A motor grader plant fits wheels by sling and crowbar. One wheel weighs 300 kg, and the fitter has to bring its holes on to the hub's studs while a colleague works the nut runner. The plant needs a hand-guided overhead rail manipulator with a gripper. One fitter must be able to take a standing wheel from the floor, carry it to the hub, turn it to the studs and hold it there until the nuts are on. The hall roof can carry nothing. The nut runner needs an air line along the bay.

The wheel must not drop or come free if the air fails, a hose bursts or a button is pressed by mistake.

The maker builds handling equipment to order in a welding and machining shop. It stocks tube, bar and plate but no rolled beams. No part can pay for a mould or a casting pattern.

| Need | Target or limit |
|---|---|
| Payload | 300 kg; 125% proof load (EN 14238) |
| Tyres | 1,320 to 1,380 mm diameter, up to 400 mm wide |
| Working area | at least 3.5 × 1.7 m |
| Raise above floor | at least 400 mm |
| Loaded lifting speed | at least 100 mm/s |
| Turn about the vertical | at least 300°, locked against 250 N m |
| Turning the wheel to the studs | within 1 mm, against 50 N m |
| Clear circle round the wheel's centre | at least 450 mm |
| Push to move a loaded wheel | at most 150 N |
| Moving mass without wheel | at most 700 kg |
| Run into end stops, loaded | 0.7 m/s |
| Push on the handle | 600 N |
| Clear width between columns | at least 4.0 m |
| Hall height | 4.9 m |
| Supply | works air, 0.6 MPa, 550 L/min; no electricity |
| Volume, factory cost | 20 a year, €40,000 |

The designer's answer:

**What hangs, and what happens when it stops**

The wheel is 2,943 N. I allow 75 kg for the lifting slide and its neck and 155 kg for the gripper, so 530 kg goes up and down. The hard case is sideways. If the trolley meets its stops at 0.7 m/s and the buffers give 60 mm, with a force that grows evenly, the hanging mass pushes with up to 530 × 0.49 / 0.06 = 4.3 kN, at about 0.85 m above the floor when the lift is down. Buffers 50 mm long would give only about 33 mm and let 7.8 kN through, so trolley and bridge both have 90 mm ones. The 4.3 kN sizes the mast.

A rope hoist on the same rails would be cheapest. But a 300 N push at the hub swings a wheel on a 2 m rope by 300/2,943 × 2 m = 200 mm, and nobody finds studs that way. A parallelogram arm is stiff, but with the load 1 m off the slew axis it puts 5.2 kN m on the rails all the time. I choose a rigid telescopic mast, with the wheel's middle 135 mm from the slew axis.

**Mast and lift**

The outer mast is 150 × 6 mm square tube. The slide inside is 130 mm tube, milled to 127 mm so that eight steel rollers run on true faces. The two roller levels are 730 mm apart. In the bump the lower one carries 4.33 × (2.975 − 0.85) / 0.73 = 12.6 kN, which calls for two double-row bearings per roller. The mast's weakest section is at the upper roller windows: 12.6 kN × 0.73 m over about 100,000 mm³ is roughly 90 MPa, or 120 MPa when the bump comes across the tube's corners.

The slide rises through the brake disc up to the slewing ring, and its upper buffers hang inside the ring, so the ring has to be hollow. The hub's bore is 190 mm, and the slide's corners reach 87 mm from the axis. With a closed centre I would lose about 200 mm between the roller levels, and the lower rollers would see nearly 16 kN.

The lift needs 530 × 9.81 = 5.2 kN. A 100 mm cylinder with a 25 mm rod pulls 4.4 kN at 0.6 MPa and fails. A 125 mm one with a 32 mm rod pulls 6.9 kN, which also covers the 5.9 kN of the proof load. The balance pressure is 0.46 MPa loaded and 0.20 MPa empty. At 550 L/min the loaded lift can rise at about 145 mm/s.

**Rails that one person can push**

The bridge is two rails 800 mm apart across runways 3.0 m apart. In steel, the rail section I need (about 2,590 mm²) would weigh 146 kg for the pair; in 6063-T6 it weighs 50 kg. The extra 96 kg would use up nearly all the slack in the limit on moving mass. One extrusion serves runways, bridge and tool rail, 24.7 m per machine, so a single die is paid for by nearly 500 m a year. That is the one piece of tooling the cost aim allows. The rails are too long for the anodising bath and are painted.

Carriages with polyamide-tyred ball bearings run inside. With the trolley at the end of its travel, a runway carriage carries about 3.4 kN, or 850 N per wheel. Rolling resistance at an assumed 1% of 8.8 kN is 88 N.

The roof carries nothing, so the rails hang from four anchored columns of 200 × 8 mm tube. They stand 5,125 × 4,800 mm apart, and the runways overhang on stubs. The cross beams are 400 mm deep and welded from flats. Stacking them on the long beams would reach 4.82 m and leave no room to sling them in, so I bolt the long beams between their flanges, and the top is at 4,455 mm. Bridge and trolley have no brake and stay put only on level rails, so each hanger has a block sawn to the gap measured on site.

**Holding the direction**

Two floating calipers grip the slewing disc's rim at 223 mm radius. With a single 50 mm piston each, four linings at friction 0.17 give 4 × 0.17 × 1,178 N × 0.223 m = 179 N m, which is too little. Tandem cylinders push 2,062 N and give 313 N m before the return springs. Each caliper floats on two pins, so both linings press and the disc isn't bent.

**Gripping and turning the wheel**

Two 120 mm rollers, 920 mm apart, pass under the standing tyre, and a third comes down on the tread on a bell crank. Pincers on the sidewalls would hold as well, but then the wheel couldn't turn. The 63 mm clamp cylinder pushes 1,870 N at a 207 mm lever. The top roller is 283 mm to the side of the pivot, so it presses with about 1.3 kN after friction. A nylon knob at its end hooks behind the tyre.

An air motor could turn the wheel, but stopping it within 1 mm needs a slow drive and a careful valve. A handwheel, a chain (19 to 30 teeth) and the right-hand roller give about 18 handwheel turns per wheel turn. At a stud 170 mm out, 1 mm is 6° of handwheel. Against 50 N m the hand force is about 30 N. It is also cheaper.

The frame is a 12 mm S355 plate with a tube frame welded behind it and its middle cut out. The neck is two 15 × 110 mm plates in a C, which leaves room for the top arm. Even with the wheel and gripper both counted at the wheel's middle, 4,460 N × 0.425 m / 60,500 mm³ is 31 MPa. The handle is 28 × 2.5 mm tube; 600 N at its outer edge, 92 mm beyond a strut, gives 47 MPa.

**Making it**

Nearly everything is sawn tube or laser-cut plate, welded, with holes and seats that matter machined afterwards. Shafts and pins are turned. The tyre rollers and knob are turned from PA6, since a mould is out. Cylinders, valves, slewing ring, bearings, chain and buffers are bought.

**Air instead of wiring**

A coiled hose on a wire feeds the bridge, and a second feeds the trolley. The line then passes down through the slewing ring to the control box, and a hose chain takes the tubes on to the gripper. A third coil on the tool rail feeds the nut runner. A lock valve on the lift cylinder holds the load if air or hose fails. The release button only lowers the lift while a wheel hangs, and opens the clamp once floor or hub carries the weight. Clamp and release work only with the enable button pressed by the other hand.

**Putting it up**

Columns, beams and runways come first, then the bridge with the trolley's carriages already in its rails, the trolley frame, calipers, slew unit, mast, box, neck and gripper. The guide rollers are set from outside by jack screws, and the chain is tensioned from behind the frame.

**Check against the brief**

- Payload: the lift meets it by calculation, 6.9 kN against 5.2 kN. The strength of the rails and beams isn't shown here and has to be worked out before they are loaded. The 125% proof load and conformity with EN 14238 are to be tested.
- Tyres: missed for the largest. The lower rollers pass under a standing 1,380 mm tyre with only 2 mm to spare, so one that squats will rub on them. They must stand farther apart, by an amount to be worked out from the squat and the toe room, and the top arm must reach lower to match and still open over a standing tyre, with the frame's top edge cut down to clear it; the pick-up is then to be tested. At the present spacing the rest fits: the open knob clears a standing 1,380 mm tyre by about 30 mm, the closed top roller has travel left on a 1,320 mm one, and there is 443 mm for the width.
- Working area: met, 4.09 × 1.87 m against 3.5 × 1.7 m.
- Raise: met as drawn, 459 mm against 400 mm for the smallest tyre. With the rollers moved and 30 mm allowed for squat, they rise 44 of the lift's 470 mm before they touch it, which leaves 426 mm. That squat is a guess, to be measured before the new spacing is fixed.
- Lifting speed: about 145 mm/s by flow, to be tested through the coiled hoses.
- Turn: met, 339° against 300°. Locking depends on the linings' friction; to be tested.
- Stud alignment: to be tested.
- Clear circle: met, about 550 mm against 450 mm with the largest tyre.
- Push: to be tested.
- Moving mass: 595 kg before the gripper's changes, an estimate; to be weighed.
- Bump at 0.7 m/s: the mast holds by calculation with the 90 mm buffers, 120 MPa against the 235 MPa of S235; guide axles, neck, frame, rails and buffers are to be tested.
- Handle: met, 47 MPa against 235 MPa.
- Column gap: met, 4.46 m between foot plates against 4.0 m.
- Height: met, 4.46 m under a 4.9 m roof.
- Supply: air only. Lifting a wheel at 100 mm/s takes about 380 of the 550 L/min. The nut runner shares the line, so the plant must tell us what it draws.
- Air failure, hose burst and wrong button: to be tested on the first machine.
- Volume: 20 a year suits these processes.
- Cost: not costed; this must be done against the €40,000 before release. The single rail die, the handwheel and the welded stock serve it.

Some weak spots remain. At its lowest the frame is 15 mm above the floor, and about 8 mm where the rails sag most, so there is no toe room. Where wheels come on a stand, the lower stop can go up by 45 mm. A foot could be crushed, so the rollers and the frame's lower edge must sit 45 mm higher on the gripper, which leaves 53 mm and costs no travel. The slew brakes need air, which a reservoir keeps for them. If a load is lost in the top 150 mm of the lift, the empty gripper rises on to its buffers and stays there until release is pressed. It is driven up by 5.2 − 2.3 = 2.9 kN, so its speed must be limited, in a way that still lets the fitter raise a balanced wheel by hand at 100 mm/s. How is still to be worked out: a throttle on the air above the piston brakes only once that air is squeezed.

The model that follows has neither the moved rollers, frame edges and top arm nor this speed limit, and they all hold up its release.

design.py (build123d, millimetres) builds the pieces and their assembly, and ends with product, the parts list, where each made piece names the folder of its shop programs. Part 1 of 5:

FILE: design.py
"""Overhead rail tyre manipulator: portal, runways, twin bridge, trolley, braked slew, air-balanced lift and three-roller gripper."""
from math import acos, asin, atan2, cos, degrees, hypot, pi, radians, sin, sqrt

from build123d import *


AIR = 0.6  # MPa
PRESS, SEAT = 0.02, 0.006  # interference in a bore (N7), and of a bearing on its shaft (k5)
BOTH = (-1, 1)
BASE, TOP = (Align.CENTER, Align.CENTER, Align.MIN), (Align.CENTER, Align.CENTER, Align.MAX)
PITCH = {4: 0.7, 5: 0.8, 6: 1, 8: 1.25, 10: 1.5, 12: 1.75, 16: 2, 20: 2.5, 27: 2}
CLEAR = {4: 4.5, 5: 5.5, 6: 6.6, 8: 9, 10: 11, 12: 13.5, 16: 17.5, 20: 22}

# Portal. Sections are (width, height, wall, corner radius).
COLUMN = (200, 200, 8, 16)
COLUMN_X = (-1625, 3500)
PORTAL_Y = (980, -3820)
FOOT, FOOT_T, ANCHOR_PITCH = 340, 20, 270
HEAD_OUT, HEAD_IN, HEAD_T = 245, 160, 20
HEAD_BOLTS = [(x, s * 55) for x in (-210, 130) for s in BOTH]
GUSSET, GUSSET_T = (60, 140), 10
FILTER_Z, FILTER_SCREWS = 2170, 120
BEAM_Z, BEAM_H, BEAM_W, FLANGE_T, WEB_T = 4055, 400, 200, 12, 8  # the saw has no rolled H section: it is welded from flats
BEAM_L = COLUMN_X[1] - COLUMN_X[0] + 2 * HEAD_OUT
COLUMN_L = BEAM_Z - FOOT_T - HEAD_T
LONG_BEAM, STUB_L = (100, 200, 6, 12), 480
BEAM_PLATE_T, BEAM_PLATE_BOLTS = 20, [(s * 24, 70) for s in BOTH]
BEAM_FOOT_L, BEAM_FOOT_Y, BEAM_FOOT_BOLTS, SITE_HOLE = 260, 56, 210, 20
LONG_BEAM_L = PORTAL_Y[0] - PORTAL_Y[1] - WEB_T - 2 * BEAM_PLATE_T
HANGER, HANGER_L, HANGER_Y = (100, 150, 10, 20), 80, (-3640, -2270, -900, 500, 1300)
HANGER_HOLE, HANGER_WASHER, HANGER_STUD_L = 25, (14, 58, 6), 120  # a rail is set by 18 up or down and by 6 to either side
HANGER_BLOCK = 60  # square bar; the stud through it is of class 8.8 and is tightened to 65 N m
HANGER_Z = BEAM_Z + FLANGE_T
LONG_BEAM_Z = HANGER_Z + HANGER[1] + LONG_BEAM[1] / 2

# Rails: one extrusion for runways, tool rail and bridge. Heights count from its underside.
RAIL_W, RAIL_H, RAIL_WALL, RAIL_R = 80, 100, 4, 8
RAIL_SLOT, TRACK, ROOF = 17, 12, 62  # inner chambers
T_SLOT, T_MOUTH, T_FLOOR, T_LIP, SLOT_NUT_T = 24, 13, 80, 94, 12
STOP_V, STOP_IN, SADDLE_V = 38, 40, 72
PORTS, PORT_D = [(-24, 6), (24, 6), (0, SADDLE_V)], 5
STOP_SLEEVE, STOP_SLEEVE_L = (20, 3.5), RAIL_W - 2 * RAIL_WALL - 0.6
RUNWAY_X, RUNWAY_Z, RUNWAY_END, RUNWAY_L = (-1200, 1800), 3910, 1840, 6000
RUNWAY_STOP_IN = 700  # leaves room for the closed recoil hose
TOOL_RAIL_X, TOOL_RAIL_END, TOOL_RAIL_L = 2400, 1400, 5500
BRIDGE_Z, BRIDGE_L, GAUGE = 3800, 3600, 800
BRIDGE_X = sum(RUNWAY_X) / 2
SPAN = RUNWAY_X[1] - RUNWAY_X[0]
STRONGBACK, STRONGBACK_L, STRONGBACK_SCREWS = (80, 45, 4, 6), 2860, (-1350, -450, 450, 1350)
TIE, TIE_X, ACCESS_D = (60, 50, 4, 8), 1670, 25
END_T, PLUG_T, PLUG_L = 8, 3, 15
WIRE_AT, WIRE_D = (-130, -130), 6
TERMINAL_OUT, TERMINAL_THREAD, TERMINAL_L = 20, 55, 90
FESTOON_ARM, FESTOON_ARM_L, FESTOON_DROP, FESTOON_OUT, FESTOON_BOLT = (65, 130, 8), 195, 115, 110, 36
TOW_ARM, TOW_ARM_OUT = (30, 5, 290), 80

# Carriages
CARRIAGE_L, CARRIAGE_T, LOBE_L, LOBE_TOP, SHOULDER_V = 220, 10, 170, 54, 2
WHEEL_D, WHEEL_W, WHEEL_BORE, WHEEL_BASE, WHEEL_GAP = 48, 14, 12, 104, 24
AXLE_D, CLIP_GROOVE, CLIP_T = 16, 10, 1.2
WHEEL_V = TRACK + WHEEL_D / 2
SIDE_ROLLER_D, SIDE_ROLLER_X = 16, 98
BUFFER_D, BUFFER_L = 45, 90
HANG_V, HANG_EDGE, HANG_TIP = -78, -55, (30, -112)
CHEEK_L, CHEEK_T, CHEEK_H, CHEEK_LIP, CHEEK_R, CHEEK_BOLT = 210, 6, 96, 24, 8, 40
SADDLE_IN = RAIL_W / 2 + 0.3
BUFFER_REACH = LOBE_L / 2 + BUFFER_L + STOP_SLEEVE[0] / 2
BRIDGE_RANGE = [RUNWAY_END - RUNWAY_L + STOP_IN + BUFFER_REACH + GAUGE / 2, RUNWAY_END - RUNWAY_STOP_IN - BUFFER_REACH - GAUGE / 2]

# Trolley
TROLLEY_X, SIDE_TUBE, SIDE_Z = 420, (60, 60, 4, 8), 3590
SIDE_L = GAUGE + CARRIAGE_T
CROSS_TUBE, CROSS_Y, CROSS_L = (50, 50, 4, 8), 220, 880
DECK_Z = SIDE_Z + SIDE_TUBE[1] / 2
CROSS_Z = DECK_Z + CROSS_TUBE[1] / 2
CROSS_FACE = CROSS_Y + CROSS_TUBE[0] / 2
LUG_T, LUG_W, LUG_LOW, LUG_EYE, LUG_HOLE, LUG_HOLE_DROP = 15, 88, 42, 54, 8, 68
BEARER, BEARER_X, BEARER_BOLT = (60, 40), 205, 165
TROLLEY_RANGE = [RUNWAY_X[0] - CHEEK_BOLT + BUFFER_REACH + TROLLEY_X, RUNWAY_X[1] + CHEEK_BOLT - BUFFER_REACH - TROLLEY_X]

# Slew: a hollow ring, since the slide rises into it
SLEW = 45
DRUM_D, DRUM_H, DRUM_T = 470, 168, 1.5
SLEW_PLATE_T, SLEW_PLATE_BORE, EAR_D = 20, 280, 60
RING_Z = DECK_Z - BEARER[1] - SLEW_PLATE_T
RING_OD, RING_BALLS, RING_ID, RING_H, RING_STEP = 360, 280, 200, 50, 10
RING_OUTER_R, RING_INNER_R, RING_SCREWS = 161, 119, 8
RING_SEAT, NIPPLE_ANGLE, GREASE_HOLE = 2, 25, 36
RING_LOW = RING_Z + RING_SEAT - RING_H - RING_STEP
NIPPLE_Z = RING_STEP + RING_H / 2
GREASE_Z = RING_LOW + NIPPLE_Z - RING_Z + DRUM_H
HUB_D, HUB_WAIST, HUB_BORE, HUB_FLANGE, HUB_PILOT = 274, 210, 190, 19, 8
DISC_Z, DISC_T, DISC_D = 3350, 12, 472
HUB_L = RING_LOW - DISC_Z - DISC_T
PEG_R, PEG_D, PEG_H, POST_R, POST_D, POST_L = 188, 40, 55, 206, 40, 175
PEG_PLACES = 8  # the buffer goes into any of them, which moves the dead sector
SLEW_LIMIT = 180 - degrees(acos((PEG_R**2 + POST_R**2 - ((PEG_D + POST_D) / 2) ** 2) / (2 * PEG_R * POST_R)))
CLEAT, CLEAT_L, CLEAT_HOLE, CLEAT_ANGLES = (40, 40, 4), 24, 25, (45, 135, 225, 315)

# Slew brakes
BRAKE_BAR, BRAKE_BAR_X, BRAKE_BAR_TOP = (35, 20), 113, 3705
CLAMP_PITCH, BRAKE_FOOT_H = 80, 110
BRAKE_SLIDE, CALIPER_PIN_D, CALIPER_SEAT, CALIPER_PIN_X = (262, 50, 20), 16, 18, 70
CALIPER_FACE = CROSS_FACE + 2
CALIPER_ROOM = (CLAMP_PITCH - BRAKE_SLIDE[2] - CROSS_TUBE[1]) / 2
LINING, LINING_Y, BRAKE_GAP = (36, 24, 9.8), 223, 2
ANVIL_T, ANVIL_W = 15, 262
ANVIL_Z = DISC_Z - BRAKE_GAP - LINING[2] - ANVIL_T
BRAKE_ROD_D, BRAKE_Y, BRAKE_FOOT_X, BRAKE_TOP, ROD_COUPLER = 25, 269, 26, 3830, (32, 45)
BRAKE_BORE, BRAKE_PISTONS = 50, 2
SHOE_W, SHOE_T, SHOE_OUT, SHOE_PIN_D, SHOE_PINS, SHOE_BUSH = 92, 15, 286, 16, [(-27, -252), (27, -252)], (22, 40)
SHOE_PIN_L = 70
SHOE_Z = DISC_Z + DISC_T + BRAKE_GAP + LINING[2]

# Mast and lift
MAST, MAST_Z, JOINT_Z, MAST_FLANGE_T = (150, 150, 6, 12), 2175, 3120, 20
MAST_FACE = MAST[0] / 2
MAST_L = JOINT_Z - MAST_FLANGE_T - MAST_Z
HEAD_L = DISC_Z - JOINT_Z - 2 * MAST_FLANGE_T
JOINT_D, JOINT_BOLT_R, JOINT_HOLE, JOINT_DOWELS = 250, 105, (140, 140, 6), [(-45, 103), (45, -103)]
HOSE_AT, HOSE_HOLE = (-12, -86), 15
BRAKE_HOSE_AT, BRAKE_HOSE_HOLE = (86, 16), 9
TONGUE_W, TONGUE_Y = 110, 268
SLIDE, SLIDE_Z, SLIDE_W = (130, 130, 8, 12), 1890, 127  # the tube is straightened, then milled to SLIDE_W on all four faces
# The lift ends a finger's room under the mast, and where the rollers just pass under a tyre that stands on the floor. The frame is then
# 15 above the floor, and 8 where the rails sag most. Where tyres come on a stand, the stop rod is screwed up by 45 to leave room for toes.
FINGER_GAP, LIFT_DOWN = 25, 210
LIFT_UP = MAST_Z - SLIDE_Z - FINGER_GAP
SLIDE_CAP, SLIDE_CAP_HOLE, SLIDE_TOP = (120, 15), 32, RING_LOW + RING_H - PEG_H - LIFT_UP
SLIDE_L = SLIDE_TOP - SLIDE_CAP[1] - SLIDE_Z
STOP_BAR, STOP_BUFFER_X, STOP_SPRING, STOP_WASHER_T = (272, 120, 15), 38, (17, 63, 50), 8
STOP_ROD_L, STOP_ROD_OUT = 660, 23
GUIDE_Z, GUIDE_D, GUIDE_L, GUIDE_OUT, SHIM_T = (2245, 2975), 52.9, 56, 90, 2
GUIDE_BEARING, GUIDE_BORE = (12, 37, 17), 31  # 4301, with two rows of balls for the mast's swing when the trolley meets its buffers
GUIDE_LUG_R, GUIDE_LUG_T, GUIDE_WINDOW = 43, 10, (58, 52, 6)
GUIDE_LUG_IN = GUIDE_L / 2 + SHIM_T
GUIDE_SET, JACK = 1.2, (5, 20)  # two jack screws set each roller on the slide, by so much either way
COVER_T, COVER_ARC, COVER_SCREW_ANGLE = 1, 164, 40
LIFT_Y, LIFT_BORE, LIFT_ROD, LIFT_CAP, LIFT_STROKE = 195, 125, 32, 140, 500  # ISO 15552
LIFT_BODY, LIFT_XN, LIFT_EYE = 160 + LIFT_STROKE, 275 + LIFT_STROKE, (30, 37, 36)  # ISO 15552 with rear ball eye MP6: bore, width, radius
ROD_THREAD, ROD_THREAD_L, ROD_NUT = 27, 54, (41, 13.5)  # ISO 15552: M27x2
ROD_EYE, ROD_EYE_REACH, ROD_EYE_NOSE = (40, 60), 55, 28  # the reach shares the cylinder's spare stroke between the upper and the lower buffers
LIFT_CLOSED = LIFT_XN + ROD_NUT[1] + ROD_EYE_REACH
LIFT_CAP_AT, LIFT_PORT, EYE_SHIM = 50, 22, 0.5
LIFT_PORT_Z = LIFT_PORT - LIFT_CAP_AT - LIFT_BODY
CLEVIS_H, CLEVIS_L, CLEVIS_T, CLEVIS_R, CLEVIS_GAP = 38, 110, 12, 30, ROD_EYE[0] + 2 * EYE_SHIM
CLEVIS_BASE, CLEVIS_SCREWS = (120, 140, 12), (92, 102)
LIFT_TOP = JOINT_Z - MAST_FLANGE_T - CLEVIS_H
LIFT_PIN = SLIDE_Z + CLEVIS_BASE[2] + CLEVIS_H
SLIDE_FOOT_T, SLIDE_FOOT_BACK = 20, -215

# Hose chain
CHAIN_X, CHAIN_Y, CHAIN_W, CHAIN_T, CHAIN_CHEEK, CHAIN_LINK = (-46, 80), -182, 46, 28, 8, 32
CHAIN_ENDS, CHAIN_TOP, CHAIN_SCREW = (2445, 1940), 2858, 24
CHAIN_STRAIGHT = (CHAIN_TOP - LIFT_DOWN / 2, CHAIN_TOP - LIFT_UP / 2)
BRACKET_Z, BRACKET_H, BRACKET_T, BRACKET_X, BRACKET_Y = 2440, 60, 5, 100, -215
GUIDE_BAR, GUIDE_BAR_Z, GUIDE_BAR_L = (30, 60, 2, 4), 2355, 420
CHAIN_TAB, CHAIN_TAB_Z = (55, 45, 4), 2662
CHAIN_FOOT, CHAIN_FOOT_T, CHAIN_FOOT_SCREWS = (85, 58, 100), 4, (35, 70)

# Control box
BOX, BOX_T, BOX_AT, DOOR_D = (350, 420, 160), 1.5, (-165, 25, 2605), 20
BOX_ROD_Y, BOX_ROD_Z, BOX_ROD_L = 81, 185, 290
BOX_RODS = [(BOX_AT[1] + a * BOX_ROD_Y, b * BOX_ROD_Z) for a in BOTH for b in BOTH]
BOX_BAR, BOX_SPACER = (196, 30, 10), (20, 4)
VALVE_PLATE = (320, 396, 5)
VALVE_Z = BOX_T + 8.4 + VALVE_PLATE[2]
TANK_D, TANK_L, TANK_X, TANK_FEET = 136, 310, 72, (160, 200)
REGULATOR, REGULATORS = (50, 50, 50), [(-135, 125), (-62, 125)]
BOOSTER, BOOSTER_AT = (70, 70, 80), (-118, -5)
LOWERING, LOWERING_AT = (34, 80, 50), (-42, 10)
VALVE, VALVES = (26, 70, 45), {name: (-145 + 35 * k, -115) for k, name in enumerate(("Load valve", "Set-down valve", "Clamp valve", "Pilot valve"))}
LOST_LOAD_AT = (-10, 0)
VALVE_TAB = 8
HOSE_D, TUBE_D, PILOT_D, BUNDLE_D = 12, 6, 4, 18
GROMMETS = {"lock": (-150, TUBE_D), "lift": (-122, HOSE_D), "sense": (-96, TUBE_D), "bundle": (-66, BUNDLE_D), "brake": (-30, TUBE_D), "main": (TANK_X, HOSE_D)}
GROMMET_Z, GROMMET_WALL = VALVE_Z + TANK_D / 2 + 2, 3
HINGE, HINGE_Y, HINGE_CLIP = (25, 55, 5), 154, (4, 9, 0.7)
LATCH_X, LATCH_CUT, LATCH_AXIS, LATCH_CAM, KEEPER = -119, (20, 80), -20, 25, (10, 30, 3)
LATCH_SQUARE, TONGUE = 8, (52, 18, 3)

# Neck
NECK_FLANGE, NECK_FLANGE_T, NECK_SCREWS, NECK_DOWELS = 160, 15, 90, [(-45, -21), (45, 21)]
NECK_TOP = SLIDE_Z - SLIDE_FOOT_T - NECK_FLANGE_T
NECK_W, NECK_T, NECK_GAP, NECK_OUT, NECK_NOSE, NECK_R = 110, 15, 20, -345, 60, (105, 35)
NECK_WEB_IN, NECK_WEB_DROP = 8, 150
NECK_PAD, NECK_PAD_Z, NECK_BOLTS = (220, 134, 15), 1360, (166, 84)

# Gripper frame. x runs across it, z up, and the operator stands at -y.
FRAME_Y, FRAME_T, FRAME_W, FRAME_LOW, FRAME_TOP = -145, 12, 1090, 225, 1495
FRAME_BACK = FRAME_Y + FRAME_T
FRAME_KNEE, FRAME_SHOULDER, FRAME_R = 985, 338, 80
ARCH_W, ARCH_H = 520, 75
OPENING_Z, OPENING_R, OPENING_TOP = 865, 410, 1172
LIGHT_HOLES = [(420, 525, 160), (290, 1285, 160), (105, 393, 116), (270, 393, 116)]
SPARE_HOLES = [(-500, 862), (-458, 862), (-479, 770), (-500, 678), (-458, 678)]
FRAME_TUBE, UPRIGHT_X, UPRIGHT_Z, RAIL_ZS = (50, 40, 3, 6), 335, (245, 1390), (465, NECK_PAD_Z)

# Tyre rollers
ROLLER_X, ROLLER_Z, ROLLER_D, ROLLER_Y, ROLLER_L = 460, 305, 120, -112, 482
RIB_PITCH, RIB_GROOVE, RIB_H, RIBS, ROLLER_BORE, ROLLER_PIN_Y = 22, 6, 5, 16, 40, 54
ROLLER_BEARING = (45, 75, 16)  # 6009
HOUSING_D, HOUSING_L, HOUSING_FLANGE, HOUSING_SCREW_R, HOUSING_LIP, SPACER_T = 100, 129, (150, 15), 62, 6, 3
HOUSING_ANGLE = 40
SKIRT_D, SKIRT_L = 104, 114
END_FLOAT = 0.3
SHAFT_COLLAR = HOUSING_L - HOUSING_LIP - SPACER_T - 2 * ROLLER_BEARING[2] - END_FLOAT

# Handwheel drive: ISO 606 chain 08B-1
LINK, LINKS, TEETH, LINK_ROLLER, SPROCKET_W, SPROCKET_HUB, CHAIN_PLANE = 12.7, 162, (30, 19), 8.5, 7, 24, -175
SPROCKET_R = [z * LINK / (2 * pi) for z in TEETH]
FREE_CHAIN = LINKS * LINK - pi * sum(SPROCKET_R)
CENTRES = (FREE_CHAIN + sqrt(FREE_CHAIN**2 - 8 * (SPROCKET_R[0] - SPROCKET_R[1]) ** 2)) / 4
HANDWHEEL_X, HANDWHEEL_D, HANDWHEEL_Y = 390, 250, -220
CHAIN_LEAN = degrees(asin((ROLLER_X - HANDWHEEL_X) / CENTRES))
HANDWHEEL_Z = ROLLER_Z + CENTRES * cos(radians(CHAIN_LEAN))
WHEEL_BEARING = (20, 42, 12)  # 6004
WHEEL_HOUSING, WHEEL_FLANGE, WHEEL_SCREW_R, WHEEL_SCREW_ANGLES, WHEEL_LIP = (52, 48), (120, 8), 50, (0, 110, -110), 4
CHAIN_SET, CAP_T = 7, 8  # the housing slides by so much either way, which is more than two links of chain; its screws are worked from behind
SHAFT_ENDS, CROSS_PIN = (30, 18), (8, 6)
GUARD, GUARD_R, GUARD_D, GUARD_T = [(362, 228), (543, 228), (459, 1246), (322, 1246)], 36, 70, 1.5
GUARD_TAB, GUARD_TABS = (30, 26, 3), [(3, 0.82), (1, 0.7), (3, 0.06)]

# Clamp
PIVOT, CRANK_EYE, CRANK_KNEE, TOP_ARM = (-250, 1420), (-460, 1395), (-264, 1636), (-35, 1660)
CRANK_W, CRANK_T, CRANK_Y, CRANK_BOSS = 66, 20, -155, 84
CRANK_HUB, CRANK_PIN_D, BUSH_WALL, BUSH_FLANGE = (56, 50), 30, 2, 1.8
CRANK_PLAY = 0.08  # the bushes' bores close by about half of it as they are pressed in
PIVOT_BOSS, PIVOT_SEAT = (56, 40), 30
CLAMP_FOOT, CLAMP_Y, CLAMP_STROKE = (-460, 970), -205, 125
CLAMP_BORE, CLAMP_ROD, CLAMP_CAP, CLAMP_BODY, CLAMP_EYE_W, STUD_D = 63, 20, 78, 121 + CLAMP_STROKE, 21, 16  # ISO 15552, eyes MP6 and ISO 8139
CLAMP_FL, CLAMP_CAP_L, CLAMP_PISTON, CLAMP_ROD_END, CLAMP_PORT = 32, 42, 36, 72, (16.7, 10, 1.337)  # ports G3/8
CLAMP_CLOSED = 190 + CLAMP_STROKE + 20 + CLAMP_ROD_END  # the rod is ordered 20 longer
STUD_WASHER, SENSOR_Z, GRIP_VALVE = (10.5, 28, 4), 215, (26, 26, 30)
CLAMP_L = CRANK_EYE[1] - CLAMP_FOOT[1]
CLAMP_RANGE = [CLAMP_CLOSED - CLAMP_L, CLAMP_CLOSED + CLAMP_STROKE - CLAMP_L]
TOP_AXLE_D, TOP_HUB_L, TOP_HUB_OUT, TOP_SLEEVE_D, TOP_L = 30, 76, 6, 44, 491
NEEDLE, NEEDLE_IN = (37, 16), 94  # HK3016; they lie well inside the sleeve, near the load, where the bent axle stays in line with it
KNOB_D, KNOB_T, KNOB_SEAT, END_WASHER, ARM_WASHER = 116, 36, 42, (56, 4), (42, 8)

# Handle
HANDLE_AT, HANDLE_W, HANDLE_H, HANDLE_TILT, HANDLE_D, HANDLE_WALL, HANDLE_R = (-365, 1472), 464, 290, 14, 28, 2.5, 42
HANDLE_LOW = (HANDLE_AT[0] - HANDLE_H * sin(radians(HANDLE_TILT)), HANDLE_AT[1] - HANDLE_H * cos(radians(HANDLE_TILT)))
STRUT_X, STRUT_H, STRUT_T = 140, 30, 15
GRIP_D, GRIP_L = 31, (228, 204)
BUTTON_BOX, BUTTON_BOX_T, BUTTON_BOX_FRONT, BUTTON_PITCH, BUTTON_D = (68, 52), 2, 26, 62, 22
BUTTON_X, BUTTON_BOX_L = STRUT_X + 1, HANDLE_H - HANDLE_D - 1
BUTTON_LUG, BUTTON_SCREWS = (56, 20, 25), 40
BUTTON_LUG_Y = (HANDLE_H - HANDLE_D - BUTTON_LUG[1]) / 2

# Air lines
COIL_R, COIL_D, COIL_TURNS, TOOL_COIL_TURNS = 102, 15, 24, 30  # the two recoil hoses that feed the lift are polyamide, 15 x 12, their bore
COIL_ENDS, TOOL_COIL_ENDS = (1570, GAUGE / 2 + 240), (TOOL_RAIL_END - 80, -1500)
BRIDGE_COIL_TURNS, BRIDGE_COIL_ENDS = 8, (RUNWAY_X[0] + WIRE_AT[0] + COIL_R, -BEARER_X)
MAST_HOSE, MAST_TUBE, HOSE_CLEAR = (-74, -106), (100, 106), (-76, -112)
COLUMN_TIES, MAST_TIE, NECK_TIES = (2840, 3500), 2740, (1520, 1660)


def crank_angle(length):
    """Angle at the pivot between the cylinder's foot and its rod end."""
    a, b = (hypot(p[0] - PIVOT[0], p[1] - PIVOT[1]) for p in (CRANK_EYE, CLAMP_FOOT))
    return degrees(acos((a * a + b * b - length**2) / (2 * a * b)))


CLAMP_SWING = [crank_angle(CLAMP_L + travel) - crank_angle(CLAMP_L) for travel in CLAMP_RANGE]


def polar(r, angle):
    return r * cos(radians(angle)), r * sin(radians(angle))


def facing(way, x, y, z, spin=0):
    """A place whose z points up, down, front (-y), back, left (-x) or right; on the four sides its y stays upright."""
    z_dir, x_dir = {"up": ((0, 0, 1), (1, 0, 0)), "down": ((0, 0, -1), (1, 0, 0)), "front": ((0, -1, 0), (1, 0, 0)),
                    "back": ((0, 1, 0), (-1, 0, 0)), "left": ((-1, 0, 0), (0, -1, 0)), "right": ((1, 0, 0), (0, 1, 0))}[way]
    return Location(Plane((x, y, z), x_dir, z_dir)) * Rot(0, 0, spin)


def hollow(width, height, wall, radius):
    """Section of a rectangular tube."""
    with BuildSketch() as section:
        RectangleRounded(width, height, radius)
        RectangleRounded(width - 2 * wall, height - 2 * wall, radius - wall, mode=Mode.SUBTRACT)
    return section.sketch


def angle_section(width, height, wall):
    with BuildSketch() as section:
        Rectangle(width, wall, align=Align.MIN)
        Rectangle(wall, height, align=Align.MIN)
    return section.sketch


def stepped(outside, inside=(), edge=0.5):
    """Half section of a turned piece, from steps of (diameter, length) that start at z = 0. Outer corners get a lead-in chamfer."""
    def stair(steps):
        z, points = 0, []
        for d, length in steps:
            points += [Vector(d / 2, z), Vector(d / 2, z + length)]
            z += length
        return points

    corners = stair(outside) + stair(inside or [(0, sum(length for _, length in outside))])[::-1]
    points = []
    for a, b, c in zip(corners[-1:] + corners, corners, corners[1:] + corners[:1]):
        if b.X > 0 and (b - a).cross(c - b).Z > 0:
            size = min(edge, 0.4 * (b - a).length, 0.4 * (c - b).length)
            points += [b + (a - b).normalized() * size, b + (c - b).normalized() * size]
        else:
            points.append(b)
    with BuildSketch(Plane.XZ) as section:
        Polygon(*points, align=None)
    return section.sketch


def blind_thread(d, depth):
    """A tapped blind hole from z = 0 down: thread, three pitches of core, and the drill's point."""
    core, floor = (d - PITCH[d]) / 2, depth + 3 * PITCH[d]
    with BuildPart() as hole:
        with BuildSketch(Plane.XZ):
            Polygon((0, 0), (0, -floor - 0.6 * core), (core, -floor), (core, -depth), (d / 2, -depth), (d / 2, 0), align=None)
        revolve(axis=Axis.Z)
    return hole.part


def folded(points, thickness, radius):
    """Section of a bent sheet whose middle runs through the points."""
    with BuildSketch() as section:
        with BuildLine():
            FilletPolyline(*points, radius=radius + thickness / 2)
        trace(line_width=thickness)
    return section.sketch


# Portal

def make_column():
    with BuildPart() as column:
        extrude(hollow(*COLUMN), COLUMN_L)
        with Locations(*[facing("front", s * FILTER_SCREWS / 2, -COLUMN[1] / 2, FILTER_Z - FOOT_T) for s in BOTH]):
            Hole(6 / 2, depth=2 * COLUMN[2])
    return column.part


def make_foot_plate():
    with BuildPart() as plate:
        with BuildSketch():
            RectangleRounded(FOOT, FOOT, 10)
            Circle(15, mode=Mode.SUBTRACT)  # vent
            with GridLocations(ANCHOR_PITCH, ANCHOR_PITCH, 2, 2):
                Circle(CLEAR[20] / 2, mode=Mode.SUBTRACT)
        extrude(amount=FOOT_T)
    return plate.part


def make_head_plate():
    with BuildPart() as plate:
        with BuildSketch():
            with Locations(((HEAD_IN - HEAD_OUT) / 2, 0)):
                RectangleRounded(HEAD_OUT + HEAD_IN, BEAM_W + 20, 10)
            with Locations(*HEAD_BOLTS):
                Circle(20 / 2, mode=Mode.SUBTRACT)
        extrude(amount=HEAD_T)
    return plate.part


def make_column_gusset():
    with BuildPart() as gusset:
        with BuildSketch():
            Polygon((0, 0), (GUSSET[0], 0), (GUSSET[0], 8), (5, GUSSET[1]), (0, GUSSET[1]), align=None)
        extrude(amount=GUSSET_T)
    return gusset.part


def make_upper_flange():
    with BuildPart() as flange:
        Box(BEAM_L, BEAM_W, FLANGE_T, align=BASE)
    return flange.part


def long_beam_xs():
    return [x - sum(COLUMN_X) / 2 for x in (*RUNWAY_X, TOOL_RAIL_X)]


def make_lower_flange():
    with BuildPart() as flange:
        Box(BEAM_L, BEAM_W, FLANGE_T, align=BASE)
        with Locations(*[(s * (HEAD_OUT - BEAM_L / 2 + x), y) for s in BOTH for x, y in HEAD_BOLTS]):
            Hole(CLEAR[20] / 2)
        with Locations(*[(x, 0) for x in long_beam_xs()]), GridLocations(BEAM_FOOT_BOLTS, 2 * BEAM_FOOT_Y, 2, 2):
            Hole(CLEAR[16] / 2)
    return flange.part


def make_beam_web():
    with BuildPart() as web:
        Box(BEAM_L - 2 * WEB_T, WEB_T, BEAM_H - 2 * FLANGE_T, align=BASE)
        with Locations(*[facing("front", x, 0, LONG_BEAM_Z - HANGER_Z) for x in long_beam_xs()]), Locations(*BEAM_PLATE_BOLTS):
            Hole(SITE_HOLE / 2, depth=WEB_T)
    return web.part


def make_beam_end():
    with BuildPart() as plate:
        Box(BEAM_W, BEAM_H - 2 * FLANGE_T, WEB_T, align=BASE)
    return plate.part


def end_of_beam(d):
    """Closes a long beam or a stub. Two screws tie them together through the cross beam's web, and carry the stub's overhang."""
    with BuildPart() as plate:
        with BuildSketch():
            RectangleRounded(*LONG_BEAM[:2], LONG_BEAM[3])
            with Locations(*BEAM_PLATE_BOLTS):
                Circle(d / 2, mode=Mode.SUBTRACT)
        extrude(amount=BEAM_PLATE_T)
    return plate.part


def make_beam_plate():
    return end_of_beam(16)


def make_stub_plate():
    return end_of_beam(SITE_HOLE)


def make_beam_foot():
    """Welded under a long beam or stub in the shop. On site it lands on the cross beam's lower flange, and is bolted to it."""
    with BuildPart() as foot:
        extrude(hollow(*HANGER), BEAM_FOOT_L / 2, both=True)
        with Locations(*[facing("front", 0, -HANGER[1] / 2, s * BEAM_FOOT_BOLTS / 2) for s in BOTH]):
            Hole(SITE_HOLE / 2, depth=2 * HANGER[2])
    return foot.part


def make_long_beam():
    with BuildPart() as beam:
        extrude(hollow(*LONG_BEAM), LONG_BEAM_L)
        with Locations(facing("left", -LONG_BEAM[0] / 2, 0, 100)):
            Hole(3, depth=10)  # vent
    return beam.part


def make_beam_stub():
    with BuildPart() as stub:
        extrude(hollow(*LONG_BEAM), STUB_L)
    return stub.part


def make_hanger():
    with BuildPart() as hanger:
        extrude(hollow(*HANGER), HANGER_L)
        with Locations(facing("front", 0, -HANGER[1] / 2, HANGER_L / 2)):
            Hole(HANGER_HOLE / 2, depth=2 * HANGER[2])
    return hanger.part


def make_hanger_block():
    """Clamped between hanger and rail, so that side forces don't bend the stud. It is sawn to the gap measured on site, which levels the rail."""
    with BuildPart() as block:
        Box(HANGER_BLOCK, HANGER_BLOCK, HANGER_Z - RUNWAY_Z - RAIL_H, align=BASE)
        Hole(CLEAR[12] / 2)
    return block.part


# Rails and bridge

def rail_section():
    """Carriage chamber with running flanges, three screw ports, two side chambers, and a T-slot on top."""
    inner, low = RAIL_W - 2 * RAIL_WALL, (Align.CENTER, Align.MIN)
    duct = inner / 2 - T_SLOT / 2 - RAIL_WALL
    with BuildSketch() as section:
        RectangleRounded(RAIL_W, RAIL_H, RAIL_R, align=low)
        with Locations((0, TRACK)):
            RectangleRounded(inner, ROOF - TRACK, 3, align=low, mode=Mode.SUBTRACT)
        Rectangle(RAIL_SLOT, 2 * TRACK, align=low, mode=Mode.SUBTRACT)
        with Locations((0, T_FLOOR)):
            RectangleRounded(T_SLOT, T_LIP - T_FLOOR, 1, align=low, mode=Mode.SUBTRACT)
            Rectangle(T_MOUTH, RAIL_H, align=low, mode=Mode.SUBTRACT)
        with Locations((0, ROOF + RAIL_WALL)), GridLocations(inner - duct, 0, 2, 1):
            RectangleRounded(duct, RAIL_H - ROOF - 2 * RAIL_WALL, 8, align=low, mode=Mode.SUBTRACT)
        with Locations(*PORTS):
            Circle(PORT_D / 2, mode=Mode.SUBTRACT)
    return section.sketch


def rail_stops(length, far=STOP_IN):
    return [far - length / 2, length / 2 - STOP_IN]


def rail(length, far=STOP_IN, more=()):
    with BuildPart() as piece:
        extrude(rail_section(), length / 2, both=True)
        with Locations(*[(u, v, s * length / 2) for u, v in PORTS for s in BOTH]):
            Hole(6 / 2, depth=18)
        with Locations(*[facing("right", 0, v, z) for v, z in [(STOP_V, z) for z in rail_stops(length, far)] + list(more)]):
            Hole(12.5 / 2, depth=RAIL_W)
    return piece.part


def make_runway_rail():
    return rail(RUNWAY_L, RUNWAY_STOP_IN)


def make_tool_rail():
    return rail(TOOL_RAIL_L)


def make_bridge_rail():
    saddles = [(v, s * SPAN / 2 + u) for s in BOTH for u, v in cheek_holes(s)]
    return rail(BRIDGE_L, more=saddles + [(SADDLE_V, z) for z in rail_stops(BRIDGE_L)])


def make_stop_sleeve():
    """Keeps a rail's sides apart against its through bolt, and is the face that a buffer meets."""
    with BuildPart() as sleeve:
        Cylinder(STOP_SLEEVE[0] / 2, STOP_SLEEVE_L)
        Hole(STOP_SLEEVE[0] / 2 - STOP_SLEEVE[1])
    return sleeve.part


def screwed_down_tube(section, length, screws):
    """A tube that is screwed on through its lower wall, with a hole for the key above each screw."""
    with BuildPart() as tube:
        extrude(hollow(*section), length / 2, both=True)
        for side, d in ((-1, CLEAR[12]), (1, ACCESS_D)):
            with Locations(*[facing("back", 0, side * section[1] / 2, z) for z in screws]):
                Hole(d / 2, depth=2 * section[2])
    return tube.part


def make_strongback():
    return screwed_down_tube(STRONGBACK, STRONGBACK_L, STRONGBACK_SCREWS)


def make_bridge_tie():
    return screwed_down_tube(TIE, GAUGE + RAIL_W, (-GAUGE / 2, GAUGE / 2))


def make_end_plate():
    with BuildPart() as plate:
        with BuildSketch():
            with Locations((0, RAIL_H / 2 - 3)):
                RectangleRounded(RAIL_W + 4, RAIL_H + 10, RAIL_R)
            with Locations(*PORTS):
                Circle(CLEAR[6] / 2, mode=Mode.SUBTRACT)
        extrude(amount=END_T)
    return plate.part


def make_wire_plate():
    """An end plate with an arm for the wire on which a coiled hose slides."""
    with BuildPart() as plate:
        with BuildSketch():
            with Locations((0, RAIL_H / 2 - 3)):
                RectangleRounded(RAIL_W + 4, RAIL_H + 10, RAIL_R)
            SlotCenterPoint((WIRE_AT[0] / 2 - 10, WIRE_AT[1] / 2 + 10), WIRE_AT, 36)
            with Locations(*PORTS):
                Circle(CLEAR[6] / 2, mode=Mode.SUBTRACT)
            with Locations(WIRE_AT):
                Circle(CLEAR[8] / 2, mode=Mode.SUBTRACT)
        extrude(amount=END_T)
    return plate.part


def make_festoon_arm():
    with BuildPart() as arm:
        extrude(angle_section(*FESTOON_ARM), FESTOON_ARM_L)
        with Locations(*[facing("front", FESTOON_BOLT, 0, 20 + FESTOON_DROP + v - STOP_V) for v in (STOP_V, SADDLE_V)]):
            Hole(CLEAR[12] / 2, depth=10)
        with Locations(facing("left", 0, FESTOON_OUT, 20)):
            Hole(CLEAR[8] / 2, depth=10)
    return arm.part


def make_tow_arm():
    """The end of a recoil hose is tied to it."""
    with BuildPart() as arm:
        Box(*TOW_ARM, align=BASE)
    return arm.part


def carriage(lower):
    """A carriage plate: the lobe that runs inside the rail, above the right half of the given lower outline."""
    half = lower + [(CARRIAGE_L / 2, SHOULDER_V), (LOBE_L / 2, SHOULDER_V), (LOBE_L / 2, LOBE_TOP)]
    with BuildPart() as plate:
        with BuildSketch():
            Polygon(*half, *[(-x, y) for x, y in half[::-1]], align=None)
            with Locations(*[(s * WHEEL_BASE / 2, WHEEL_V) for s in BOTH]):
                Circle(AXLE_D / 2, mode=Mode.SUBTRACT)
        extrude(amount=CARRIAGE_T)
        with Locations(*[facing("back", s * SIDE_ROLLER_X, SHOULDER_V, CARRIAGE_T / 2) for s in BOTH],
                       facing("left", -LOBE_L / 2, STOP_V, CARRIAGE_T / 2), facing("right", LOBE_L / 2, STOP_V, CARRIAGE_T / 2)):
            add(blind_thread(6, 13), mode=Mode.SUBTRACT)
    return plate.part


def make_trolley_carriage():
    with BuildPart() as plate:
        add(carriage([HANG_TIP, (CARRIAGE_L / 2, HANG_EDGE)]))
        with Locations((0, HANG_V)):
            Hole(16.5 / 2)
    return plate.part


def make_bridge_carriage():
    """Straddles a bridge rail; a cheek is welded into each side of the notch."""
    notch, top, low = SADDLE_IN + CHEEK_T, BRIDGE_Z + RAIL_H + 1 - RUNWAY_Z, BRIDGE_Z + 12 - RUNWAY_Z
    return carriage([(notch, top), (notch, low), (notch + 18, low), (CARRIAGE_L / 2, -30)])


def make_carriage_axle():
    journal = [(WHEEL_BORE + SEAT, WHEEL_W), (CLIP_GROOVE, CLIP_T + 0.05), (WHEEL_BORE + SEAT, 3)]
    with BuildPart() as axle:
        revolve(stepped(journal[::-1] + [(AXLE_D + 0.04, WHEEL_GAP)] + journal, edge=0.3), Axis.Z)
    return axle.part


def cheek_holes(hand):
    return [(hand * CHEEK_BOLT, STOP_V)] + [(s * CHEEK_BOLT, SADDLE_V) for s in BOTH]


def cheek(hand):
    """Half of a saddle: it lies on the bridge rail's side, and its lip reaches under the rail."""
    middle = CHEEK_T / 2
    with BuildPart() as piece:
        extrude(Plane.ZY * folded([(middle, CHEEK_H), (middle, -middle), (-CHEEK_LIP, -middle)], CHEEK_T, CHEEK_R), CHEEK_L / 2, both=True)
        with Locations(*cheek_holes(hand)):
            Hole(12.5 / 2)
    return piece.part


def make_right_cheek():
    return cheek(1)


def make_left_cheek():
    return cheek(-1)


# Trolley

def make_side_tube():
    with BuildPart() as tube:
        extrude(hollow(*SIDE_TUBE), SIDE_L / 2, both=True)
        with Locations(facing("back", 0, SIDE_TUBE[1] / 2, 0)):
            Hole(2.25, depth=10)  # vent
    return tube.part


def make_cross_tube():
    with BuildPart() as tube:
        extrude(hollow(*CROSS_TUBE), CROSS_L / 2, both=True)
        with Locations(*[facing("back", 0, 0, s * CALIPER_PIN_X) for s in BOTH]):
            Hole(CALIPER_SEAT / 2, depth=CROSS_TUBE[1])
    return tube.part


def make_bearer():
    with BuildPart() as bar:
        Box(BEARER[0], 2 * CROSS_FACE, BEARER[1], align=BASE)
        with GridLocations(0, 2 * BEARER_BOLT, 1, 2):
            Hole(16 / 2)
        with Locations((POST_R - BEARER_X, 0)):
            Hole(CLEAR[16] / 2)
    return bar.part


def make_trolley_lug():
    pin = BRIDGE_Z + HANG_V - SIDE_Z
    half = [(LUG_W / 2, -LUG_LOW), (LUG_W / 2, LUG_LOW), (LUG_EYE / 2 + 4, pin - 25), (LUG_EYE / 2 - 8, pin - 25), (LUG_EYE / 2 - 8, pin)]
    with BuildPart() as lug:
        with BuildSketch():
            Polygon(*half, *[(-x, y) for x, y in half[::-1]], align=None)
            with Locations((0, pin)):
                Circle(LUG_EYE / 2)
                Circle(16.5 / 2, mode=Mode.SUBTRACT)
            with Locations((0, pin - LUG_HOLE_DROP)):
                Circle(LUG_HOLE / 2, mode=Mode.SUBTRACT)
        extrude(amount=LUG_T)
    return lug.part


# Slew and brakes

def make_slew_plate():
    """A milled recess in its underside is the flat seat and the pilot of the slewing ring. Nothing is welded to it."""
    with BuildPart() as plate:
        with BuildSketch():
            Circle(DRUM_D / 2)
            with GridLocations(2 * BEARER_X, 0, 2, 1):
                SlotCenterToCenter(2 * BEARER_BOLT, EAR_D - 4, rotation=90)
            Circle(SLEW_PLATE_BORE / 2, mode=Mode.SUBTRACT)
            with GridLocations(2 * BEARER_X, 2 * BEARER_BOLT, 2, 2):
                Circle(CLEAR[16] / 2, mode=Mode.SUBTRACT)
            with Locations((POST_R, 0)):
                Circle(CLEAR[16] / 2, mode=Mode.SUBTRACT)
            with PolarLocations(RING_OUTER_R, RING_SCREWS, 180 / RING_SCREWS):
                Circle(CLEAR[12] / 2, mode=Mode.SUBTRACT)
            with Locations(*cleat_screws()):
                Circle(CLEAR[6] / 2, mode=Mode.SUBTRACT)
        extrude(amount=SLEW_PLATE_T)
        Cylinder(RING_OD / 2 + 0.1, RING_SEAT, align=BASE, mode=Mode.SUBTRACT)
    return plate.part


def make_stop_post():
    with BuildPart() as post:
        revolve(stepped([(POST_D, POST_L)], edge=1), Axis.Z)
        with Locations(facing("down", 0, 0, 0)):
            add(blind_thread(16, 34), mode=Mode.SUBTRACT)
    return post.part


def make_slew_hub():
    """A sleeve whose ends carry a flange each, and centre it in the slewing ring and in the brake disc."""
    end = (RING_ID - 0.06, HUB_PILOT + HUB_FLANGE)
    with BuildPart() as hub:
        revolve(stepped([end, (HUB_WAIST, HUB_L - 2 * HUB_FLANGE), end], [(HUB_BORE, HUB_L + 2 * HUB_PILOT)], edge=1), Axis.Z)
    return hub.part


def hub_flange(d, count, start):
    """Its top is faced after welding."""
    with BuildPart() as flange:
        with BuildSketch():
            Circle(HUB_D / 2)
            Circle(RING_ID / 2 + 0.2, mode=Mode.SUBTRACT)
            with PolarLocations(RING_INNER_R, count, start):
                Circle(d / 2, mode=Mode.SUBTRACT)
        extrude(amount=HUB_FLANGE)
    return flange.part


def make_upper_hub_flange():
    return hub_flange(12, RING_SCREWS, 180 / RING_SCREWS)


def make_lower_hub_flange():
    return hub_flange(16, 4, 0)


def make_brake_disc():
    with BuildPart() as disc:
        with BuildSketch():
            Circle(DISC_D / 2)
            Circle(RING_ID / 2 + 0.2, mode=Mode.SUBTRACT)
            with PolarLocations(RING_INNER_R, 4):
                Circle(CLEAR[16] / 2, mode=Mode.SUBTRACT)
            with PolarLocations(PEG_R, PEG_PLACES):
                Circle(10 / 2, mode=Mode.SUBTRACT)
        extrude(amount=DISC_T)
    return disc.part


def make_drum():
    with BuildPart() as drum:
        with BuildSketch():
            Circle(DRUM_D / 2)
            Circle(DRUM_D / 2 - DRUM_T, mode=Mode.SUBTRACT)
        extrude(amount=DRUM_H)
        with Locations(Rot(0, 0, NIPPLE_ANGLE) * facing("right", DRUM_D / 2, 0, GREASE_Z)):
            Hole(GREASE_HOLE / 2, depth=10)  # for the grease gun, and to look at the ring's seal
    return drum.part


def cleat_radius():
    return sqrt((DRUM_D / 2 - DRUM_T) ** 2 - (CLEAT_L / 2) ** 2)


def cleat_screws():
    return [polar(cleat_radius() - CLEAT_HOLE, a) for a in CLEAT_ANGLES]


def make_drum_cleat():
    with BuildPart() as cleat:
        extrude(angle_section(*CLEAT), CLEAT_L / 2, both=True)
        with Locations(facing("front", CLEAT_HOLE, 0, 0)):
            Hole(6 / 2, depth=10)
    return cleat.part


def make_brake_bar():
    low = ANVIL_Z + ANVIL_T
    with BuildPart() as bar:
        Box(*BRAKE_BAR, BRAKE_BAR_TOP - low, align=BASE)
        with Locations(*[facing("front", 0, 0, CROSS_Z - low + s * CLAMP_PITCH / 2) for s in BOTH]):
            Hole(CLEAR[10] / 2)
        with Locations(facing("down", 0, 0, 0)):
            add(blind_thread(10, 20), mode=Mode.SUBTRACT)
    return bar.part


def make_brake_slide():
    """One lies over the cross tube and one under it. They join cylinder and bars into a caliper that floats on two pins. Its origin is on the tube's axis."""
    front = CROSS_Y - CALIPER_FACE
    with BuildPart() as slide:
        with Locations((0, front)):
            Box(*BRAKE_SLIDE, align=(Align.CENTER, Align.MIN, Align.CENTER))
        with GridLocations(2 * CALIPER_PIN_X, 0, 2, 1):
            Hole(CALIPER_PIN_D / 2)
        with Locations(*[facing("front", s * x, front, 0) for x in (BRAKE_BAR_X, BRAKE_FOOT_X) for s in BOTH]):
            add(blind_thread(10, 23), mode=Mode.SUBTRACT)
    return slide.part


def make_caliper_pin():
    """Pressed through the cross tube. The open caliper rests on its collar."""
    journal = (CALIPER_PIN_D - 0.2, BRAKE_SLIDE[2] + CALIPER_ROOM)
    with BuildPart() as pin:
        revolve(stepped([journal, (CALIPER_SEAT + 0.04, CROSS_TUBE[1]), (24, CALIPER_ROOM), journal]), Axis.Z)
    return pin.part


def make_brake_anvil():
    """Reaches under the disc's rim. Its origin is on the slew axis."""
    bar_y = CALIPER_FACE + BRAKE_BAR[1] / 2
    half = [(ANVIL_W / 2, -bar_y + 20), (ANVIL_W / 2, -bar_y - 20), (SHOE_W / 2, -SHOE_OUT)]
    half = [(40, -LINING_Y + LINING[1] / 2 + 6)] + half
    with BuildPart() as anvil:
        with BuildSketch() as outline:
            Polygon(*[(-x, y) for x, y in half], *half[::-1], align=None)
            fillet(outline.vertices(), 6)
            with Locations(*[(s * BRAKE_BAR_X, -bar_y) for s in BOTH]):
                Circle(CLEAR[10] / 2, mode=Mode.SUBTRACT)
            with Locations(*SHOE_PINS):
                Circle(SHOE_PIN_D / 2, mode=Mode.SUBTRACT)
        extrude(amount=ANVIL_T)
    return anvil.part


def make_shoe_pin():
    """Pressed into the anvil. Its journal has play for the shoe to slide on two of them."""
    seat, journal, edge = (SHOE_PIN_D + 0.04) / 2, (SHOE_PIN_D - 0.1) / 2, 0.5
    with BuildPart() as pin:
        with BuildSketch(Plane.XZ):
            Polygon((0, 0), (seat - edge, 0), (seat, edge), (seat, ANVIL_T), (journal, ANVIL_T + 2), (journal, SHOE_PIN_L - edge),
                    (journal - edge, SHOE_PIN_L), (0, SHOE_PIN_L), align=None)
        revolve(axis=Axis.Z)
    return pin.part


def make_brake_shoe():
    """Slides on two pins in long bushes, which take the braking force and the moment of the lining, so that the rod only pushes."""
    inner = LINING_Y - LINING[1] / 2
    with BuildPart() as shoe:
        with BuildSketch():
            with Locations((0, -(inner + SHOE_OUT) / 2)):
                RectangleRounded(SHOE_W, SHOE_OUT - inner, 6)
            with Locations((0, -BRAKE_Y)):
                Circle(16 / 2, mode=Mode.SUBTRACT)
            with Locations(*SHOE_PINS):
                Circle(SHOE_BUSH[0] / 2, mode=Mode.SUBTRACT)
        extrude(amount=SHOE_T)
    return shoe.part


# Mast and slide

def make_head_flange():
    with BuildPart() as flange:
        with BuildSketch():
            Circle(HUB_D / 2 + 3)
            RectangleRounded(*JOINT_HOLE, mode=Mode.SUBTRACT)
            with PolarLocations(RING_INNER_R, 4):
                Circle(CLEAR[16] / 2, mode=Mode.SUBTRACT)
            for at, d in ((HOSE_AT, HOSE_HOLE), (BRAKE_HOSE_AT, BRAKE_HOSE_HOLE)):
                with Locations(at):
                    Circle(d / 2, mode=Mode.SUBTRACT)
        extrude(amount=MAST_FLANGE_T)
    return flange.part


def make_head_tube():
    with BuildPart() as tube:
        extrude(hollow(*MAST), HEAD_L)
    return tube.part


def make_joint_flange():
    with BuildPart() as flange:
        with BuildSketch():
            Circle(JOINT_D / 2)
            RectangleRounded(*JOINT_HOLE, mode=Mode.SUBTRACT)
            with PolarLocations(JOINT_BOLT_R, 4):
                Circle(16 / 2, mode=Mode.SUBTRACT)
            with Locations(*JOINT_DOWELS):
                Circle(10.1 / 2, mode=Mode.SUBTRACT)
        extrude(amount=MAST_FLANGE_T)
    return flange.part


def make_mast_flange():
    """Its tongue carries the lift cylinder."""
    with BuildPart() as flange:
        with BuildSketch():
            Circle(JOINT_D / 2)
            RectangleRounded(TONGUE_W, TONGUE_Y, 10, align=(Align.CENTER, Align.MIN))
            RectangleRounded(*JOINT_HOLE, mode=Mode.SUBTRACT)
            with PolarLocations(JOINT_BOLT_R, 4):
                Circle(CLEAR[16] / 2, mode=Mode.SUBTRACT)
            with Locations(*JOINT_DOWELS):
                Circle(10 / 2, mode=Mode.SUBTRACT)
        extrude(amount=MAST_FLANGE_T)
    return flange.part


def mast_windows():
    """(height of the middle, width, height, corner radius) of each opening in a face of the mast."""
    return [(z - MAST_Z, *GUIDE_WINDOW) for z in GUIDE_Z]


def make_mast_tube():
    with BuildPart() as tube:
        extrude(hollow(*MAST), MAST_L)
        for way in ("front", "right", "back", "left"):
            for z, width, height, radius in mast_windows():
                with BuildSketch(Plane(facing(way, 0, 0, z))):
                    RectangleRounded(width, height, radius)
                extrude(amount=MAST[0], mode=Mode.SUBTRACT)
    return tube.part

def make_clevis_lug():
    with BuildPart() as lug:
        with BuildSketch():
            with BuildLine():
                Polyline((-CLEVIS_L / 2, 10), (-CLEVIS_L / 2, 0), (CLEVIS_L / 2, 0), (CLEVIS_L / 2, 10), Vector(polar(CLEVIS_R, 30)) + (0, CLEVIS_H))
                nose = CenterArc((0, CLEVIS_H), CLEVIS_R, 30, 120)
                Line(nose @ 1, (-CLEVIS_L / 2, 10))
            make_face()
            with Locations((0, CLEVIS_H)):
                Circle(20.25 / 2, mode=Mode.SUBTRACT)
        extrude(amount=CLEVIS_T)
    return lug.part


def make_guide_lug():
    with BuildPart() as lug:
        with BuildSketch():
            Circle(GUIDE_LUG_R)
            split(bisect_by=Plane.YZ)
            with Locations((GUIDE_OUT - MAST_FACE, 0)):
                SlotCenterToCenter(2 * GUIDE_SET, GUIDE_BEARING[0] + 0.4, mode=Mode.SUBTRACT)
        extrude(amount=GUIDE_LUG_T)
        nose = facing("right", GUIDE_LUG_R, 0, GUIDE_LUG_T / 2)
        with Locations(nose):
            Hole(JACK[0] / 2, depth=GUIDE_LUG_R + MAST_FACE - GUIDE_OUT)
        with Locations(Rot(0, 0, COVER_SCREW_ANGLE) * nose):
            add(blind_thread(4, 9), mode=Mode.SUBTRACT)
    return lug.part


def make_guide_roller():
    seat = (GUIDE_BEARING[1] - PRESS, GUIDE_BEARING[2])
    with BuildPart() as roller:
        revolve(stepped([(GUIDE_D, GUIDE_L)], [seat, (GUIDE_BORE, GUIDE_L - 2 * seat[1]), seat]), Axis.Z)
    return roller.part


def make_guide_spacer():
    """Lies between the inner rings, so that the axle's screw loads no ball."""
    length = GUIDE_L - 2 * GUIDE_BEARING[2]
    with BuildPart() as spacer:
        revolve(stepped([(18, length)], [(12.5, length)], edge=0.3), Axis.Z)
    return spacer.part


def make_guide_cover():
    with BuildPart() as cover:
        with BuildSketch():
            with BuildLine():
                CenterArc((0, 0), GUIDE_LUG_R + COVER_T / 2, -COVER_ARC / 2, COVER_ARC)
            trace(line_width=COVER_T)
        extrude(amount=GUIDE_LUG_IN + GUIDE_LUG_T + 2, both=True)
        with Locations(*[Rot(0, 0, COVER_SCREW_ANGLE) * facing("right", GUIDE_LUG_R, 0, s * (GUIDE_LUG_IN + GUIDE_LUG_T / 2)) for s in BOTH]):
            Hole(CLEAR[4] / 2, depth=5)
    return cover.part


def make_slide_tube():
    with BuildPart() as tube:
        with BuildSketch():
            add(hollow(*SLIDE))
            Rectangle(SLIDE_W, SLIDE_W, mode=Mode.INTERSECT)
        extrude(amount=SLIDE_L)
    return tube.part


def make_slide_cap():
    """Meets the upper buffers with its top and the lower one with its underside."""
    with BuildPart() as cap:
        with BuildSketch():
            RectangleRounded(SLIDE_CAP[0], SLIDE_CAP[0], 8)
            Circle(SLIDE_CAP_HOLE / 2, mode=Mode.SUBTRACT)
        extrude(amount=SLIDE_CAP[1])
    return cap.part


def chain_foot_x():
    return CHAIN_X[1] - CHAIN_T / 2


def make_slide_foot():
    half = [(chain_foot_x(), SLIDE_FOOT_BACK), (NECK_FLANGE / 2, -NECK_FLANGE / 2), (NECK_FLANGE / 2, NECK_FLANGE / 2), (CLEVIS_BASE[0] / 2 + 4, TONGUE_Y)]
    with BuildPart() as foot:
        with BuildSketch() as outline:
            Polygon(*half, *[(-x, y) for x, y in half[::-1]], align=None)
            fillet(outline.vertices(), 10)
            Circle(STOP_SPRING[1] / 2 + 2, mode=Mode.SUBTRACT)  # the stop rod goes in here
            with GridLocations(NECK_SCREWS, NECK_SCREWS, 2, 2):
                Circle(12 / 2, mode=Mode.SUBTRACT)
            with Locations(*NECK_DOWELS):
                Circle(8.1 / 2, mode=Mode.SUBTRACT)
            with Locations((0, LIFT_Y)), GridLocations(*CLEVIS_SCREWS, 2, 2):
                Circle(12 / 2, mode=Mode.SUBTRACT)
            with Locations(*[(chain_foot_x() - x, CHAIN_Y) for x in CHAIN_FOOT_SCREWS]):
                Circle(6 / 2, mode=Mode.SUBTRACT)
        extrude(amount=SLIDE_FOOT_T)
    return foot.part


def ring_screws(radius):
    return [polar(radius, (k + 0.5) * 360 / RING_SCREWS) for k in range(RING_SCREWS)]


def stop_bar_screws():
    return [p for p in ring_screws(RING_INNER_R) if abs(p[1]) < STOP_BAR[1] / 2]


def make_stop_bar():
    """Lies across the slewing ring, and carries both stops of the lift."""
    with BuildPart() as bar:
        with BuildSketch():
            Circle(STOP_BAR[0] / 2)
            Rectangle(2 * STOP_BAR[0], STOP_BAR[1], mode=Mode.INTERSECT)
            for points, d in (([(0, 0)], 16), ([(s * STOP_BUFFER_X, 0) for s in BOTH], 10), (stop_bar_screws(), CLEAR[12]), ([BRAKE_HOSE_AT], BRAKE_HOSE_HOLE)):
                with Locations(*points):
                    Circle(d / 2, mode=Mode.SUBTRACT)
        extrude(amount=STOP_BAR[2])
    return bar.part


def make_stop_washer():
    return make_ring(CLEAR[16], STOP_SPRING[1], STOP_WASHER_T)


def make_rod_eye():
    """Screwed on the lift cylinder's rod; the thread's core hole runs out in the pin's hole. Its origin is the pin."""
    with BuildPart() as block:
        with Locations((0, 0, -ROD_EYE_NOSE)):
            Box(*ROD_EYE, ROD_EYE_NOSE + ROD_EYE_REACH, align=BASE)
        with Locations(facing("right", 0, 0, 0)):
            Hole(20.25 / 2)
        with Locations((0, 0, ROD_EYE_REACH)):
            add(blind_thread(ROD_THREAD, 42), mode=Mode.SUBTRACT)
    return block.part


def make_eye_bush():
    """Two of them fit the cylinder's ball eye to the clevis screw, and keep the lugs clear of its housing."""
    steps = [(38, (CLEVIS_GAP - LIFT_EYE[1]) / 2), (LIFT_EYE[0] - 0.04, LIFT_EYE[1] / 2 - 0.5)]
    with BuildPart() as bush:
        revolve(stepped(steps, [(20.1, sum(length for _, length in steps))]), Axis.Z)
    return bush.part


def make_clevis_base():
    with BuildPart() as base:
        with BuildSketch():
            RectangleRounded(*CLEVIS_BASE[:2], 8)
            with GridLocations(*CLEVIS_SCREWS, 2, 2):
                Circle(CLEAR[12] / 2, mode=Mode.SUBTRACT)
        extrude(amount=CLEVIS_BASE[2])
    return base.part


def chain_bracket_line():
    left, right, web = CHAIN_X[0] - CHAIN_T / 2 - BRACKET_T / 2, BRACKET_X + BRACKET_T / 2, -MAST_FACE - BRACKET_T / 2
    return [(left, BRACKET_Y), (left, web), (right, web), (right, BRACKET_Y)]


def make_chain_bracket():
    line = chain_bracket_line()
    with BuildPart() as bracket:
        extrude(folded(line, BRACKET_T, BRACKET_T), BRACKET_H, dir=(0, 0, 1))
        with Locations(*[facing("left", line[0][0], CHAIN_Y + s * (CHAIN_W - CHAIN_CHEEK) / 2, CHAIN_ENDS[0] + CHAIN_SCREW - BRACKET_Z) for s in BOTH]):
            Hole(CLEAR[5] / 2, depth=BRACKET_T)
    return bracket.part


def make_chain_guide():
    with BuildPart() as guide:
        extrude(hollow(*GUIDE_BAR), GUIDE_BAR_L)
    return guide.part


def make_chain_tab():
    with BuildPart() as tab:
        with BuildSketch():
            RectangleRounded(CHAIN_TAB[0] + GUIDE_BAR[0] - 10, CHAIN_TAB[1], 4)
        extrude(amount=CHAIN_TAB[2])
    return tab.part


def make_chain_foot():
    """An angle whose upright's outer face is at x = 0."""
    middle = CHAIN_FOOT_T / 2
    with BuildPart() as foot:
        extrude(Plane.XZ * folded([(-CHAIN_FOOT[0], middle), (-middle, middle), (-middle, CHAIN_FOOT[2])], CHAIN_FOOT_T, CHAIN_FOOT_T), CHAIN_FOOT[1] / 2, both=True)
        with Locations(*[(-x, 0) for x in CHAIN_FOOT_SCREWS]):
            Hole(CLEAR[6] / 2)
        with Locations(*[facing("left", 0, s * (CHAIN_W - CHAIN_CHEEK) / 2, CHAIN_ENDS[1] + CHAIN_SCREW - SLIDE_Z) for s in BOTH]):
            Hole(CLEAR[5] / 2, depth=10)
    return foot.part


# Control box

def tray(depth):
    """A sheet with four sides folded up, and a relief at each corner."""
    middle, gap = BOX_T / 2, 2 * BOX_T + 0.5
    with BuildPart() as piece:
        for plane, across, along in ((Plane.XZ, BOX[0], BOX[1]), (Plane.YZ, BOX[1], BOX[0])):
            side = across / 2 - middle
            extrude(plane * folded([(-side, depth), (-side, middle), (side, middle), (side, depth)], BOX_T, BOX_T), along / 2 - gap, both=True)
    return piece.part


def make_box_body():
    with BuildPart() as box:
        add(tray(BOX[2]))
        with Locations(*BOX_RODS):
            Hole(CLEAR[10] / 2)
        for x, d in GROMMETS.values():
            with Locations(facing("front", x, -BOX[1] / 2, GROMMET_Z)):
                Hole(d / 2 + GROMMET_WALL, depth=5)
    return box.part


def make_box_door():
    with BuildPart() as door:
        add(tray(DOOR_D))
        with BuildSketch():
            with Locations((LATCH_X, 0)):
                Rectangle(*LATCH_CUT)
        extrude(amount=BOX_T, mode=Mode.SUBTRACT)
    return door.part


def valve_screws():
    units = [(at, REGULATOR) for at in REGULATORS] + [(BOOSTER_AT, BOOSTER), (LOWERING_AT, LOWERING)] + [(at, VALVE) for at in (*VALVES.values(), LOST_LOAD_AT)]
    screws = [(x, y + s * (size[1] / 2 + VALVE_TAB)) for (x, y), size in units for s in BOTH]
    return screws + [(TANK_X + a * TANK_FEET[0] / 2, b * TANK_FEET[1] / 2) for a in BOTH for b in BOTH]
